We sell parts to pilots who build and race their own small quadcopters, indoors and through garden gates. They need a bare ducted frame: a 90 mm airframe with a ring round each propeller, to which they add their own motors, boards, camera and battery. These aircraft hit gates, walls and floors many times a day and often land on their backs. A pilot must be able to replace one damaged ring alone, with hand tools and without unsoldering a motor. Batteries are changed between heats without tools. The camera has to survive a crash without losing its aim. Motor vibration must not loosen anything.

We expect steady but small sales, and the look may change each season, so we won't pay for expensive tooling.

| Need | Target or limit |
|---|---|
| Motor to motor, diagonally | 90 mm |
| Frame mass, without equipment | 24 g |
| Size over everything, each way | at most 135 mm |
| Height, without battery | at most 35 mm |
| Equipment carried | 67 g |
| Thrust of each motor | 1.2 N |
| Knock at the outer edge of one corner, downward | 12 N without lasting bend |
| Motors | 14 mm across, four M2 on a 9 mm circle; shaft clip turns below the seat, 4 mm across |
| Propellers | 50.8 mm diameter |
| Boards | M2 at 20, 16 or 15 mm square; up to 27 mm wide, stack 8 mm high |
| Camera | 14 x 14 x 8 mm, M8 lens 8 mm long, looking up about 20° |
| Battery | about 60 x 18 x 14 mm |
| Volume | 1,000 frames a year |
| Works cost | at most €60 a frame; at most €2,000 of dedicated tooling |

## Design

**1. What the frame must carry**

With 67 g of equipment and a frame near 23 g, take-off weight is 0.090 × 9.81 = 0.88 N. Four motors give 4.8 N, more than five times that. Flight loads are therefore small, and crashes size the structure.

The 90 mm diagonal puts the rotor axes 63.6 mm apart along each side. The worst listed load is 12 N at the outer edge of a ring, about 74 mm from the centre.

**2. Rings that can be thrown away**

One piece with four built-in rings saves joints, but one bent ring then scraps the frame. I make four identical guards, each trapped between a motor and its pad. The customer's M2 x 5 screws pass up through the 1.5 mm plate and the 1 mm hub, and engage the motor by 2.5 mm. No other guard fastener is needed.

To change a guard, the pilot takes off the propeller and the four screws. The guard slides a few millimetres outward from under the canopy's edge and lifts off, and the motor passes through one of its windows with the leads still soldered.

**3. A braced square under the rotors**

A plain X of four arms is the lightest layout. Each arm is 3 x 1.5 mm, with a section modulus of 3 × 1.5² / 6 = 1.125 mm³. Its narrow part starts 17.5 mm from the centre, so the 12 N knock gives 12 × (74.3 − 17.5) / 1.125 ≈ 600 MPa. That is above the roughly 400 MPa that I count on from the carbon plate, and above the 500 MPa yield of 7075-T6 as well.

So I add a square rim of 3 mm struts through the pads, a 2 mm cross and four curved webs 2.2 mm wide, to share the load. The estimated peak is then about 250 MPa, still to be tested. Thrust alone gives at most 1.2 × (45 − 10.6) / 1.275 = 32 MPa, beside the small board slots, where 3.4 mm of the arm's width remains. That holds even if the arm carries all of it.

**4. Sheet metal against carbon**

Carbon laminate would take between 4 and 5 g off the two plates and would bring the frame under 24 g. It also springs back or breaks, where aluminium stays bent. But the sheet costs more, and the many small windows need slow routing with dust extraction, because a laser chars the resin.

Laser-cut 7075-T6 suits the cost aim, and the camera plate is cut from it, 1 mm thick, tumbled and anodised black. A base plate of the same metal would leave the frame at 26.8 g, 2.8 g too heavy. So the base plate is carbon laminate, 1.5 mm thick, and weighs 5.7 g instead of 10.0 g. With 0.5 g for the foam strip of the last paragraph, the frame comes to 26.8 − 10.0 + 5.7 + 0.5 = 23.0 g, to be confirmed on the scales.

The laminate has plies along the rim and along the arms, so it shares a load much as metal does. I count on roughly 400 MPa from it, against the estimated 250 MPa under the 12 N knock.

**5. A stiff ring close to the propeller**

- The bore is 54 mm, which leaves (54 − 50.8) / 2 = 1.6 mm round the propeller. The lip flares to 58.5 mm outside, so neighbouring rings stand 5.1 mm apart.
- A moulded plastic guard would be cheap per piece, but its mould would break the tooling limit. Printed nylon has about a fortieth of aluminium's stiffness, so the same thin ring would bend into the propeller far sooner.
- I turn the guard from 7075 bar as a cup, 0.8 mm thick at the ring, then mill three windows. A 3.5 mm band and three spokes remain.
- The spokes are slotted, partly to save mass and partly so that they give first. I estimate that a guard yields at 19 N downward, to be tested. The carbon base plate must hold past that, or it would break before the guard gives. But it would then see 250 × 19 / 12 ≈ 400 MPa, all that I count on. This need is still missed: tests must show how much weaker the spokes or how much stronger the plate has to be, and the model has neither change yet.

**6. Boards under the spokes**

The plate takes M2 screws at 20 mm square, and one set of short slots serves both 15 and 16 mm. A 27 mm board's corner stands 45 − 19.1 = 25.9 mm from a rotor axis, where the inward spoke's underside is 6.8 mm above the plate. I allow 6 mm there.

An 8 mm stack of such boards needs the spoke out of the way. The hub therefore has eight holes for four screws, and each guard can be turned by 45°. Motor leads run inward along the diagonal arms.

**7. A camera held by the canopy and locked by a plate**

A separate camera bracket would add pieces and screws. Instead, the canopy has a pocket tilted up 20°. Two jaws take the camera's front corners, and springy clasps grip its sides. The camera slides in from below.

The camera plate then closes the way out: its front shelf lies under the lens, and its window lets the body hang through. The camera's lowest edge is 9.7 mm above the base plate, which clears the 8 mm stack. The lens's lower edge ends about 1 mm behind the arch.

Three standoffs, at left, right and rear, carry the plate and canopy. The base plate's front standoff hole lies 3 mm ahead of the arch, beyond both canopy and camera plate, so it stays empty. The standoffs are 15 mm long, as tall as the guards. The camera plate's edge passes 0.7 mm outside the rings.

**8. Screws that do not squeeze plastic**

At 0.15 N·m an M2 screw clamps with about 0.15 / (0.2 × 0.002) = 375 N. Nylon would creep under that and let the screw loosen. A flanged aluminium collar under each upper screw takes the clamp down to the camera plate and standoff. Its barrel is pressed into the canopy, so it also stops rattle and stays there during service.

The same M2 x 6 screw serves above and below. It engages 4.5 mm from below and 3.1 mm from above, and has a nylon locking patch against vibration.

**Making 1,000 a year**

- Base plate and camera plate: the first routed from carbon laminate, the second laser-cut from sheet. Inside corners are rounded.
- Guards: 7075, turned inside and out in one chucking, then milled, tumbled and anodised.
- Standoffs and collars: 6061-T6, turned from drawn bar at their largest diameter.
- Canopy: PA12 sintered from powder. A mould would exceed the tooling limit, and a filament print splits more easily between layers. Powder supports the pocket during the build. The three collar holes are drilled to size afterwards.
- Bought: six M2 x 6 button head screws, and the self-adhesive foam strip, cut to shape with a knife and so without a die.

**Putting it together, and opening it again**

1. Screw three standoffs to the base plate from below, then stick the foam strip under it.
2. Lay the guards on their pads, one spoke inward.
3. Lay the camera plate on the standoffs, shelf forward.
4. Press the collars into the canopy.
5. Set the canopy on the plate and drive the three upper screws.

The customer removes those three screws to fit motors, boards and camera. The battery hangs fore and aft below the foam strip, in a band through the base plate's side slots, and changes without tools.

**Check against the brief**

| Target | Verdict |
|---|---|
| 90 mm diagonal | Met |
| 24 g | Likely but not yet shown: about 23.0 g estimated, foam strip included; to be confirmed on the scales |
| 135 mm each way | Met: 63.6 + 58.5 = 122.1 mm |
| 35 mm high | Met: 30.5 + 4 = 34.5 mm, foam strip included |
| 67 g carried, 1.2 N a motor | Met: at most 32 MPa in an arm |
| 12 N knock | To be tested |
| Motors | Met: 9 mm circle, 4.5 mm clearance hole |
| 50.8 mm propellers | Met: 1.6 mm to the ring, about 2 mm to the canopy in plan |
| Boards | Met; 27 mm boards above 6 mm need the guards turned |
| Camera | Met for size and 20° tilt; grip in a crash, and the canopy's strength in landings on its back, to be tested |
| Battery | Met with the customer's own band; changes without tools |
| One guard replaced alone | Met |
| Vibration | To be tested; locking patches and pressed collars serve it, but the customer's motor screws have no lock specified yet and need one, such as threadlocker |
| €60, €2,000 tooling | Not costed, and the dearer carbon base plate is still to be priced; laser cutting, turning and printing without moulds serve it |

Weak spots:

- A hard crash can break the carbon base plate before a guard gives. This stays open: the spokes must be weakened or the plate strengthened before release.
- Guards lie loose until the motors are fitted, which I accept.
- Only 0.6 mm of plate separates each 20 mm stack hole from the slot beside it, and in carbon that sliver may break out. Unless trials show that it holds, hole and slot must become one longer slot.

One more I do not accept: against the bare plate the battery would lie on screw heads 1.3 mm high, and a crash could drive them into a lithium cell and start a fire. So a foam strip of 60 x 18 x 4 mm lies between them, with openings for the heads of the standoff and board screws. A crash must squeeze it by 4 − 1.3 = 2.7 mm before the battery meets a head. Before release, drop tests with a dummy pack must show that it keeps every head off.

design.py (build123d, millimetres) builds the pieces and their assembly, and ends with product, the parts list, where each made piece names the folder of its shop programs. Its other words: bodies: what moves as one, the first standing still; joins: how the copies of a body hold; joints: a tree, each at 0 in the pose drawn; order: each copy with the way it comes from, and how far; part_of: the larger machine; yearly: how many are made in a year; spec: the ratings, loads, sizes and flows of such a product; tools: tool points with their payload.

FILE: design.py
"""The 24 g frame kit of a 90 mm FPV racing quadcopter. The camera looks toward -y."""
import math

from build123d import *


# Rotor axes. The kit is sold bare: it locates the four axes, and has no moving joint, drive or wire.
wheelbase = 90
motor_offset = wheelbase / 2 * math.cos(math.radians(45))
motor_angles = (45, 135, 225, 315)

# Motor seat, in pad and hub: 1102 to 1104 outrunner, four M2 on a 9 mm circle
motor_pcd = 9
motor_holes = 4
seat_d = 14
shaft_clear_d = 4.5
m2_clear_d = 2.2  # ISO 273 fine

# M2 x 6 button head screw, ISO 7380 pattern. It engages a standoff by 4.5 from below, and by 3.1 from above.
thread_d = 2
thread_pitch = 0.4
screw_l = 6
head_d = 3.5
head_h = 1.3
head_rim = 0.3
key_af = 1.3
key_depth = 0.9

# Standoffs, left, rear and right
standoff_d = 3.5
standoff_l = 15
standoff_offset = 23.5
standoff_angles = (0, 90, 180)
standoff_chamfer = 0.2
thread_depth = 5.5
thread_lead = 0.15

# Base plate
plate_t = 1.5  # carbon laminate, with plies along the rim and along the arms
rim_w = 3
arm_w = 3
cross_w = 2
web_r = 27.5  # the curved webs are concentric with the rotors
web_w = 2.2
corner_r = 0.8
blend_r = 2.5
boss_flat = 21  # where the cross meets each standoff boss
lug_angles = (0, 180, 270)
lug_end = 37.5
lug_end_w = 6.8
lug_root_w = 8.6
lug_slot = (4.4, 2)
lug_slot_offsets = (27.5, 35.4)
tab_x = 16.3
tab_w = 2.5
tab_end = 39.5
# Board stack, M2 at 20 x 20. Its 27 mm boards fit up to 6 above the plate under the inner spokes, and up to 11 with each guard turned by one hole.
stack_large = 20
stack_small = (15, 16)  # board stacks at 15 x 15 and 16 x 16 share a slot
stack_pad_w = 5.6
centre_hole_d = 5

# Foam strip, stuck under the base plate. The battery lies fore and aft against it, off the screw heads.
strip_size = (18, 60)
strip_t = 4
strip_hole_d = 4.5  # round the heads of the standoff and board screws

# Guard. In a hard crash its spokes are meant to give before the base plate does, and it is replaced alone.
guard_h = 15
ring_od = 58.5
ring_id = 54  # takes a 2 inch (50.8) propeller
band_h = 3.5
guard_wall = 0.8
hub_t = 1
foot_d = 16  # the underside stays flat to here, which thickens the spokes' roots
hub_holes = 8
bowl_r = 28.5  # the spokes curve up on this radius
belly_r = 27  # and their undersides on this
knee_r = 2
lip_edge_r = 0.3
spokes = 3
spoke_w = 4.8
spoke_root_r = 5.5
spoke_head_r = 3
spoke_slot_w = 2.5
spoke_slots = ((8, 18), (19.2, 25.2))  # from and to, off the axis

# The buyer's camera: 14 x 14 nano size or a 14 x 12 all-in-one, with an M8 lens 8 long. It slides up into the canopy and looks out through the arch.
camera_w = 14
camera_depth = 8  # without the lens
camera_tilt = 20
camera_middle = (0, -6.5, 1.7)  # in the canopy; the lens ends just inside the arch, and the lowest edge stays 9.7 above the base plate, over the boards
camera_play = 0.2

# Camera plate: ties the standoffs together. The camera hangs through its window, and its shelf lies under the lens and shuts the camera in.
deck_t = 1
deck_r = ring_od / 2 + 0.7  # flanks, about the rotor axes and clear of the rings
deck_web = 2
deck_ear = 3  # beyond each standoff
deck_front = -18
deck_window = (36, -13, 19.5)  # width, from y, to y
deck_play = 0.5  # at each side of the camera
lens_notch_r = 2  # in the shelf, under the root of the lens

# Canopy. Each row is a contour at a height above the underside: the nose's y, eleven points (x, y) up one side, the tail's y.
canopy_rows = [
    (0.6, -28, (4.9, -25), (7.2, -19), (12, -12), (21, -6), (30.5, -4), (35, 0), (30.5, 4), (21, 6.1), (12.3, 12.3), (6.1, 21), (4, 30.5), 35),
    (1.9, -27.7, (4.9, -24.8), (7.2, -18.8), (11.7, -11.8), (19.8, -6.1), (27.2, -3.6), (30.6, 0), (27.2, 3.8), (19.9, 6.3), (12.1, 12.1), (6.3, 19.9), (3.8, 27.2), 30.6),
    (3.6, -27.2, (4.8, -24.4), (7, -18.5), (11.2, -11.4), (17.3, -6.3), (22.3, -3.1), (24.6, 0), (22.3, 3.4), (17.5, 6.7), (11.6, 11.6), (6.7, 18.3), (3.5, 23), 25),
    (6, -26.4, (4.5, -23.6), (6.7, -18), (10, -10.9), (13.3, -6.5), (15.8, -3.2), (16.8, -0.1), (16, 3.1), (13.7, 6.6), (10.3, 11), (6.6, 16), (3.2, 19.5), 20.7),
    (8.5, -25, (3.9, -22.4), (6, -17.3), (8.3, -11), (10, -6.8), (11, -3.6), (11.2, -0.6), (10.8, 2.3), (9.7, 5.5), (7.9, 8.8), (5.4, 12.1), (2.7, 14.4), 15.2),
    (10.5, -22.6, (3, -20.5), (4.9, -16.2), (6.5, -11.2), (7.4, -7.4), (7.8, -4.6), (7.7, -2), (7.3, 0.4), (6.4, 2.7), (5.2, 5), (3.7, 7), (1.9, 8.3), 8.7),
    (12, -18.4, (1.9, -17.3), (3.3, -14.5), (4.3, -11.2), (4.8, -8.4), (5, -6.1), (4.8, -4.2), (4.4, -2.4), (3.8, -0.8), (3.1, 0.5), (2.2, 1.6), (1.1, 2.3), 2.6),
    (13, -12.6, (0.8, -12.2), (1.4, -11.1), (1.8, -9.8), (2, -8.6), (2, -7.6), (1.9, -6.7), (1.8, -5.9), (1.5, -5.2), (1.2, -4.6), (0.9, -4.2), (0.5, -3.9), -3.8),
]
canopy_inset = 1  # the room lies this much inside and below each contour but the top one
canopy_reach = 30.7  # to the ends of the three lobes
lobe_tip_w = 7
lobe_tip_r = 2
lobe_root = 20  # the lobes are solid from here out
arch_y = -20.5
arch_lean = 7
vent_w = 2.4
vent_r = 0.9
vents = (((5.1, -1.4), 90, 9.2), ((9.1, -1.2), 90, 9.6), ((13.1, -1.8), 90, 10), ((5.4, 13.4), 134, 10))  # middle, angle, length
vent_depth = 4
antenna_y = 6.2
antenna_w = 3.2
recess_d = 4.5
recess_floor = 1.5

# Camera pocket in the canopy: two jaws take the camera's front corners, and a springy clasp runs from each along its side and round its back
pocket_wall = 1.2
pocket_lip = 1.8  # before and behind the camera
pocket_lead = 0.5
jaw_depth = 3
clasp_top = 3.5  # above the camera's middle, and below the vents
clasp_nip = 0.2  # the camera spreads each clasp by this much

# Collar under each upper screw, pressed into the canopy. The screw draws collar, camera plate and standoff together, metal on metal; the flange keeps the canopy down.
collar_d = 3
collar_hole_d = 2.9  # in the canopy, drilled after printing for a press fit
collar_nip = 0.05  # on the recess's floor
collar_l = recess_floor - collar_nip
collar_chamfer = 0.1
flange_d = 4.2
flange_t = 0.4

# Levels above the floor
plate_z = strip_t
pad_z = plate_z + plate_t
deck_z = pad_z + standoff_l
canopy_z = deck_z + deck_t


def polar(radius, angle):
    return radius * math.cos(math.radians(angle)), radius * math.sin(math.radians(angle))


motor_axes = [polar(wheelbase / 2, angle) for angle in motor_angles]
standoff_axes = [polar(standoff_offset, angle) for angle in standoff_angles]


def turned(angles):
    """Places at the origin, with x along each angle."""
    return [Rot(0, 0, angle) for angle in angles]


def corners(sketch):
    """The vertices at which a sketch's outline breaks."""
    found = []
    for wire in sketch.wires():
        edges = wire.order_edges()
        found += [a @ 1 for a, b in zip(edges, [*edges[1:], edges[0]]) if (a % 1).get_angle(b % 0) > 1]
    return ShapeList(v for v in sketch.vertices() if any((Vector(v) - p).length < 1e-4 for p in found))


def base_plate_outline():
    """The truss with its windows, before holes and slots."""
    with BuildSketch() as truss:
        # curved webs between the lugs
        with Locations(motor_axes):
            Circle(web_r + web_w)
            Circle(web_r, mode=Mode.SUBTRACT)
        Rectangle(2 * motor_offset, 2 * motor_offset, mode=Mode.INTERSECT)
        # rim, motor pads and arms
        with PolarLocations(motor_offset, 4):
            Rectangle(rim_w, 2 * motor_offset)
        with Locations(motor_axes):
            Circle(seat_d / 2)
        with Locations(turned(motor_angles[:2])):
            Rectangle(wheelbase, arm_w)
            Rectangle(wheelbase - 2 * web_r - web_w, stack_pad_w)
        # cross, with a standoff boss at each end
        with PolarLocations(boss_flat / 2, 4):
            Rectangle(boss_flat, cross_w)
        with PolarLocations(boss_flat, 4):
            Rectangle(motor_offset - boss_flat, lug_root_w, align=(Align.MIN, Align.CENTER))
        # lugs and rear tabs
        with Locations(turned(lug_angles)):
            Polygon((motor_offset, -lug_root_w / 2), (lug_end, -lug_end_w / 2), (lug_end, lug_end_w / 2), (motor_offset, lug_root_w / 2), align=None)
        with Locations((tab_x, motor_offset), (-tab_x, motor_offset)):
            Rectangle(tab_w, tab_end - motor_offset, align=(Align.CENTER, Align.MIN))
        # blend pads and lugs into the rim, and round what is left for the cutter
        on_rim = [v for v in corners(truss) if math.isclose(max(abs(v.X), abs(v.Y)), motor_offset + rim_w / 2)]
        fillet([v for v in on_rim if abs(abs(v.X) - tab_x) > tab_w], blend_r)
        fillet(corners(truss), corner_r)
    return truss.sketch


def base_plate_holes():
    """Centres of the M2 clearance holes: motors, standoffs, lugs and the 20 mm stack."""
    motors = [(x + u, y + v) for x, y in motor_axes for u, v in (polar(motor_pcd / 2, 45 + 360 / motor_holes * i) for i in range(motor_holes))]
    standoffs = [polar(standoff_offset, 90 * i) for i in range(4)]
    lugs = [polar(motor_offset, angle) for angle in lug_angles]
    stack = [polar(stack_large / math.sqrt(2), angle) for angle in motor_angles]
    return motors + standoffs + lugs + stack


def base_plate_slots():
    """Slots for the battery's band and for the small stacks, and the large holes."""
    inner, outer = (size / math.sqrt(2) for size in stack_small)
    with BuildSketch() as slots:
        with PolarLocations(lug_slot_offsets[0], 4):
            SlotOverall(*lug_slot, rotation=90)
        with Locations(turned(lug_angles)), Locations((lug_slot_offsets[1], 0)):
            SlotOverall(*lug_slot, rotation=90)
        with PolarLocations((inner + outer) / 2, 4, start_angle=45):
            SlotCenterToCenter(outer - inner, m2_clear_d)
        with Locations(motor_axes):
            Circle(shaft_clear_d / 2)
        Circle(centre_hole_d / 2)
    return slots.sketch


def make_base_plate():
    outline, slots = base_plate_outline(), base_plate_slots()
    with BuildPart() as plate:
        extrude(outline, amount=plate_t, dir=(0, 0, 1))
        extrude(slots, amount=plate_t, dir=(0, 0, 1), mode=Mode.SUBTRACT)
        with Locations(Plane.XY.offset(plate_t)), Locations(base_plate_holes()):
            Hole(m2_clear_d / 2)
    return plate.part


def make_foam_strip():
    inner, outer = (size / math.sqrt(2) for size in (stack_small[0], stack_large))
    with BuildPart() as strip:
        with BuildSketch():
            Rectangle(*strip_size)
            # alike at both ends, so that it fits either way round
            with Locations((0, standoff_offset), (0, -standoff_offset)):
                Circle(strip_hole_d / 2, mode=Mode.SUBTRACT)
            with PolarLocations((inner + outer) / 2, 4, start_angle=45):
                SlotCenterToCenter(outer - inner, strip_hole_d, mode=Mode.SUBTRACT)
        extrude(amount=strip_t)
    return strip.part


def guard_section():
    """Half section of the turned cup, x the radius and y the height: hub, bowl, band and bell mouth."""
    hub, foot, bore, lip = seat_d / 2, foot_d / 2, ring_id / 2, ring_od / 2
    flare = lip - bore

    def rise(radius, run):
        return radius - math.sqrt(radius**2 - run**2)

    inner_knee = (bore, hub_t + rise(bowl_r, bore - hub))
    outer_knee = (bore + guard_wall, rise(belly_r, bore + guard_wall - foot))
    with BuildSketch() as section:
        with BuildLine():
            Polyline((hub, hub_t), (shaft_clear_d / 2, hub_t), (shaft_clear_d / 2, 0), (foot, 0))
            RadiusArc((foot, 0), outer_knee, -belly_r)
            Line(outer_knee, (bore + guard_wall, guard_h - flare))
            RadiusArc((bore + guard_wall, guard_h - flare), (lip, guard_h - guard_wall), flare - guard_wall)
            Line((lip, guard_h - guard_wall), (lip, guard_h))
            RadiusArc((lip, guard_h), (bore, guard_h - flare), -flare)
            Line((bore, guard_h - flare), inner_knee)
            RadiusArc(inner_knee, (hub, hub_t), bowl_r)
        make_face()
        fillet(section.vertices().sort_by_distance(inner_knee)[0], knee_r)
        fillet(section.vertices().sort_by_distance(outer_knee)[0], knee_r + guard_wall)
        fillet(section.vertices().group_by(Axis.X)[-1], lip_edge_r)
    return section.sketch


def guard_windows():
    """The three windows in plan, running out beyond the ring."""
    with BuildSketch() as windows:
        Circle(ring_od / 2 + 2 * spoke_root_r)
        Circle(seat_d / 2, mode=Mode.SUBTRACT)
        with PolarLocations(0, spokes):
            Rectangle(ring_od, spoke_w, align=(Align.MIN, Align.CENTER), mode=Mode.SUBTRACT)
        fillet([v for v in windows.vertices() if Vector(v).length < seat_d], spoke_root_r)
    return windows.sketch


def make_guard():
    section, windows = guard_section(), guard_windows()
    with BuildPart() as window_cut:
        extrude(windows, amount=guard_h - band_h, dir=(0, 0, 1))
        fillet(window_cut.edges().group_by(Axis.Z)[-1].filter_by(GeomType.LINE), spoke_head_r)
    with BuildPart() as guard:
        revolve(Plane.XZ * section, Axis.Z)
        add(window_cut.part, mode=Mode.SUBTRACT)
        with BuildSketch():
            for start, end in spoke_slots:
                with PolarLocations((start + end) / 2, spokes):
                    SlotOverall(end - start, spoke_slot_w)
            with PolarLocations(motor_pcd / 2, hub_holes):
                Circle(m2_clear_d / 2)
        extrude(amount=guard_h, mode=Mode.SUBTRACT)
    return guard.part


def make_standoff():
    with BuildPart() as standoff:
        Cylinder(standoff_d / 2, standoff_l, align=(Align.CENTER, Align.CENTER, Align.MIN))
        chamfer(standoff.edges().filter_by(GeomType.CIRCLE), standoff_chamfer)
        Cylinder((thread_d - thread_pitch) / 2, standoff_l, align=(Align.CENTER, Align.CENTER, Align.MIN), mode=Mode.SUBTRACT)
        with Locations(Pos(0, 0, standoff_l), Rot(180, 0, 0)):
            CounterSinkHole(thread_d / 2, thread_d / 2 + thread_lead, thread_depth, counter_sink_angle=90)
    return standoff.part


def make_collar():
    with BuildPart() as collar:
        Cylinder(collar_d / 2, collar_l, align=(Align.CENTER, Align.CENTER, Align.MIN))
        chamfer(collar.edges().sort_by(Axis.Z)[0], collar_chamfer)
        with BuildSketch(Plane.XY.offset(collar_l)):
            Circle(flange_d / 2)
        extrude(amount=flange_t)
        Hole(m2_clear_d / 2)
    return collar.part


def camera_plate_outline():
    """A star that fits between the rings, open for the camera and over the boards, with a shelf in front."""
    reach = standoff_offset + deck_ear
    width, front, rear = deck_window
    with BuildSketch() as window:
        with Locations((0, front)):
            Rectangle(width, rear - front, align=(Align.CENTER, Align.MIN))
        with Locations(motor_axes):
            Circle(deck_r + deck_web, mode=Mode.SUBTRACT)
        with Locations((0, front)):
            Rectangle(camera_w + 2 * deck_play, camera_depth, align=(Align.CENTER, Align.MIN))
            Circle(lens_notch_r)
        fillet(corners(window), corner_r)
    with BuildSketch() as deck:
        with Locations((0, deck_front)):
            Rectangle(2 * reach, reach - deck_front, align=(Align.CENTER, Align.MIN))
        with Locations(motor_axes):
            Circle(deck_r, mode=Mode.SUBTRACT)
        fillet([v for v in corners(deck) if v.Y > front], deck_ear / 2)
        fillet(corners(deck), corner_r)
        add(window.sketch, mode=Mode.SUBTRACT)
    return deck.sketch


def make_camera_plate():
    outline = camera_plate_outline()
    with BuildPart() as deck:
        extrude(outline, amount=deck_t, dir=(0, 0, 1))
        with Locations(Plane.XY.offset(deck_t)), Locations(standoff_axes):
            Hole(m2_clear_d / 2)
    return deck.part


def canopy_contour(row, inset):
    """The closed contour of one row, drawn in and lowered by inset."""
    height, nose, *side, tail = row
    points = [Vector(p) for p in ((0, nose), *side, (0, tail), *((-x, y) for x, y in reversed(side)))]
    ways = [(points[(i + 1) % len(points)] - points[i - 1]).normalized() for i in range(len(points))]
    moved = [p + Vector(-way.Y, way.X, -1) * inset + Vector(0, 0, height) for p, way in zip(points, ways)]
    return Face(Wire([Edge.make_spline(moved, periodic=True, parameters=list(range(len(moved) + 1)))]))


def canopy_room():
    """The hollow of the canopy, with the camera's pocket standing in it."""
    height = canopy_rows[-1][0]
    lining = [canopy_contour(row, canopy_inset) for row in canopy_rows[:-1]]
    camera = Plane(camera_middle, x_dir=(1, 0, 0), z_dir=(0, *polar(1, 90 - camera_tilt)))
    front, back = -camera_depth / 2, camera_depth / 2 + camera_play
    wide, narrow = (camera_w + camera_play) / 2, camera_w / 2 - clasp_nip
    tilt = math.radians(camera_tilt)
    mouth_y = camera.origin.Y - camera.origin.Z * math.tan(tilt) + (front + back) / 2 / math.cos(tilt)
    with BuildPart() as room:
        loft(lining)
        with Locations((0, lobe_root)):
            Box(2 * lobe_root, 3 * lobe_root, 2 * height, align=(Align.CENTER, Align.MAX, Align.CENTER), mode=Mode.INTERSECT)
        # jaws, tied to the roof and the flanks
        with BuildSketch(camera):
            with Locations((wide - pocket_lip, front)):
                Rectangle(camera_w, pocket_wall, align=(Align.MIN, Align.MAX))
                Rectangle(pocket_lip + pocket_wall, jaw_depth, align=(Align.MIN, Align.MIN))
            mirror(about=Plane.YZ)
        extrude(amount=height, both=True, mode=Mode.SUBTRACT)
        # clasps
        with BuildSketch(camera.offset(clasp_top)):
            with Locations((wide - pocket_lip, front)):
                Rectangle(pocket_lip + pocket_wall, back - front + pocket_wall, align=(Align.MIN, Align.MIN))
            mirror(about=Plane.YZ)
        extrude(amount=-height, mode=Mode.SUBTRACT)
        # the camera's way up to its seat in the roof, and the lead-in at its mouth
        with BuildSketch(camera.offset(camera_w / 2)):
            Polygon((wide, front), (wide, front + jaw_depth), (narrow, back), (-narrow, back), (-wide, front + jaw_depth), (-wide, front), align=None)
        extrude(amount=-camera_w)
        with BuildSketch():
            with Locations((0, mouth_y)):
                Rectangle(2 * (narrow + pocket_lead), (back - front) / math.cos(tilt) + pocket_lead)
        extrude(amount=2 * pocket_lead, taper=45)
    return room.part


def make_canopy():
    height = canopy_rows[-1][0] + 1
    skin = [canopy_contour(row, 0) for row in canopy_rows]
    room = canopy_room()
    with BuildPart() as canopy:
        dome = loft(skin)
        extrude(skin[0], amount=canopy_rows[0][0], dir=(0, 0, -1))  # upright rim
        add(room, mode=Mode.SUBTRACT)
        # blunt lobes, and the camera arch
        with BuildSketch() as plan:
            RegularPolygon(canopy_reach + lobe_tip_w / 2, 4)
            Rectangle(2 * canopy_reach, 2 * canopy_reach, mode=Mode.INTERSECT)
            fillet(plan.vertices(), lobe_tip_r)
        extrude(amount=height, both=True, mode=Mode.INTERSECT)
        split(bisect_by=Plane(origin=(0, arch_y, 0), z_dir=(0, *polar(1, -arch_lean))))
        # vents, square to the skin
        with BuildPart(mode=Mode.SUBTRACT):
            for (x, y), angle, length in vents:
                for side in (1, -1):
                    point, normal = dome.find_intersection_points(Axis((side * x, y, height), (0, 0, -1)))[0]
                    along = Vector(polar(1, side * angle))
                    with BuildSketch(Plane(point, x_dir=along - normal * along.dot(normal), z_dir=normal)):
                        RectangleRounded(length, vent_w, vent_r)
                    extrude(amount=vent_depth, both=True)
        # antenna hole, and recessed screw holes
        with BuildSketch():
            with Locations((0, antenna_y)):
                RectangleRounded(antenna_w, antenna_w, vent_r)
            with Locations(standoff_axes):
                Circle(collar_hole_d / 2)
        extrude(amount=height, both=True, mode=Mode.SUBTRACT)
        with BuildSketch(Plane.XY.offset(recess_floor)):
            with Locations(standoff_axes):
                Circle(recess_d / 2)
        extrude(amount=height, mode=Mode.SUBTRACT)
    return canopy.part


def make_screw():
    tip = thread_pitch / 2
    crown = (key_af * 0.7, head_h)
    with BuildPart() as screw:
        with BuildSketch(Plane.XZ):
            with BuildLine():
                Polyline(crown, (0, head_h), (0, -screw_l), (thread_d / 2 - tip, -screw_l), (thread_d / 2, tip - screw_l), (thread_d / 2, 0), (head_d / 2, 0), (head_d / 2, head_rim))
                RadiusArc((head_d / 2, head_rim), crown, -head_d / 2)
            make_face()
        revolve(axis=Axis.Z)
        with BuildSketch(Plane.XY.offset(head_h)):
            RegularPolygon(key_af / 2, 6, major_radius=False)
        extrude(amount=-key_depth, mode=Mode.SUBTRACT)
    return screw.part


if __name__ == "__main__":
    guard, standoff, collar, screw = make_guard(), make_standoff(), make_collar(), make_screw()
    assembly = Compound(children=[
        Location((0, 0, plate_z)) * make_base_plate(),  # Base plate-1
        Location((0, 0, plate_z - strip_t)) * make_foam_strip(),  # Foam strip-1
        *[Location((*axis, pad_z), (0, 0, angle + 180)) * guard for axis, angle in zip(motor_axes, motor_angles)],  # Guard
        *[Location((*axis, pad_z)) * standoff for axis in standoff_axes],  # Standoff
        Location((0, 0, deck_z)) * make_camera_plate(),  # Camera plate-1
        Location((0, 0, canopy_z)) * make_canopy(),  # Canopy-1
        *[Location((*axis, canopy_z)) * collar for axis in standoff_axes],  # Collar
        *[Location((*axis, plate_z), (180, 0, 0)) * screw for axis in standoff_axes],  # Screw
        *[Location((*axis, canopy_z + collar_l + flange_t)) * screw for axis in standoff_axes],  # Screw
    ])

guards = [f"Guard-{i + 1}" for i in range(len(motor_axes))]
posts = range(1, len(standoff_axes) + 1)
collars = [f"Collar-{i}" for i in posts]
span = round(2 * motor_offset + ring_od, 1)
payload_kg = 0.067  # the buyer's motors, propellers, boards, camera and two-cell pack, estimated
thrust = 1.2  # newtons from one motor at full throttle, estimated
knock = 12  # newtons on one corner in a bump, estimated
product = {
    "name": "Micro FPV racing frame",
    "yearly": 1000,
    "part_of": "90 mm FPV racing quadcopter",
    "pieces": {
        "Base plate": {"folder": "base_plate", "material": "carbon fibre laminate", "finish": "#2b2b2d plastic"},
        "Camera plate": {"folder": "camera_plate", "material": "aluminium 7075-T6", "finish": "#4a4745 anodised aluminium"},
        "Guard": {"folder": "guard", "material": "aluminium 7075-T6", "finish": "#e29ad2 anodised aluminium"},
        "Standoff": {"folder": "standoff", "material": "aluminium 6061-T6", "finish": "#b02a3a anodised aluminium"},
        "Collar": {"folder": "collar", "material": "aluminium 6061-T6", "finish": "#4a4745 anodised aluminium"},
        "Canopy": {"folder": "canopy", "material": "PA12", "finish": "#7050cc plastic"},
        "Foam strip": {"bought": f"self-adhesive foam strip {strip_size[1]} x {strip_size[0]} x {strip_t}, cut to shape", "material": "EVA foam", "finish": "#2b2b2d plastic"},
        # The patch locks each screw against the motors' vibration
        "Screw": {"bought": f"button head socket screw M{thread_d} x {screw_l} with nylon locking patch", "material": "steel", "finish": "blackened steel",
                  "threads": [{"male": True, "d": thread_d, "pitch": thread_pitch, "from": [0, 0, 0], "to": [0, 0, -screw_l]}]},
    },
    "bodies": {"frame": []},
    # In the bare kit each guard lies loose on its pad, with its hub holes empty and four of them in line with the pad's.
    # In use it is clamped: four M2 x 5 screws pass up through pad and hub, and engage 2.5 mm in the buyer's motor
    "joins": [*([name, "Base plate-1", "rests"] for name in guards), *([name, "Canopy-1", "press"] for name in collars), ["Foam strip-1", "Base plate-1", "glue"]],
    "joints": [],
    "tools": [{"on": "Base plate-1", "at": [0, 0, pad_z], "payload_kg": payload_kg}],
    "order": [
        {"put": ["Base plate-1"]},
        {"put": [f"Standoff-{i}" for i in posts], "from": [0, 0, 1], "travel": 10},
        {"put": [f"Screw-{i}" for i in posts], "from": [0, 0, -1], "travel": 10},
        {"put": ["Foam strip-1"], "from": [0, 0, -1], "travel": 10},
        {"put": guards, "from": [0, 0, 1], "travel": 20},
        {"put": ["Camera plate-1"], "from": [0, 0, 1], "travel": 10},
        {"group": "canopy", "steps": [{"put": ["Canopy-1"]}, {"put": collars, "from": [0, 0, 1], "travel": 10}]},
        {"put": ["@canopy"], "from": [0, 0, 1], "travel": 10},
        {"put": [f"Screw-{i + len(posts)}" for i in posts], "from": [0, 0, 1], "travel": 20},
    ],
    "spec": {
        "grams": 24,
        "size": [span, span, None],
        "mates": [*(["Base plate-1", f"holes {size}"] for size in (stack_large, *stack_small)), ["Base plate-1", f"PCD {motor_pcd}"], *([name, f"PCD {motor_pcd}"] for name in guards)],
        "loads": [*({"on": "Base plate-1", "newtons": thrust, "way": [0, 0, 1], "at": [x, y, pad_z]} for x, y in motor_axes),
                  {"on": "Base plate-1", "newtons": knock, "way": [0, 0, -1], "at": [*polar((wheelbase + seat_d) / 2, motor_angles[-1]), pad_z]}],
    },
}
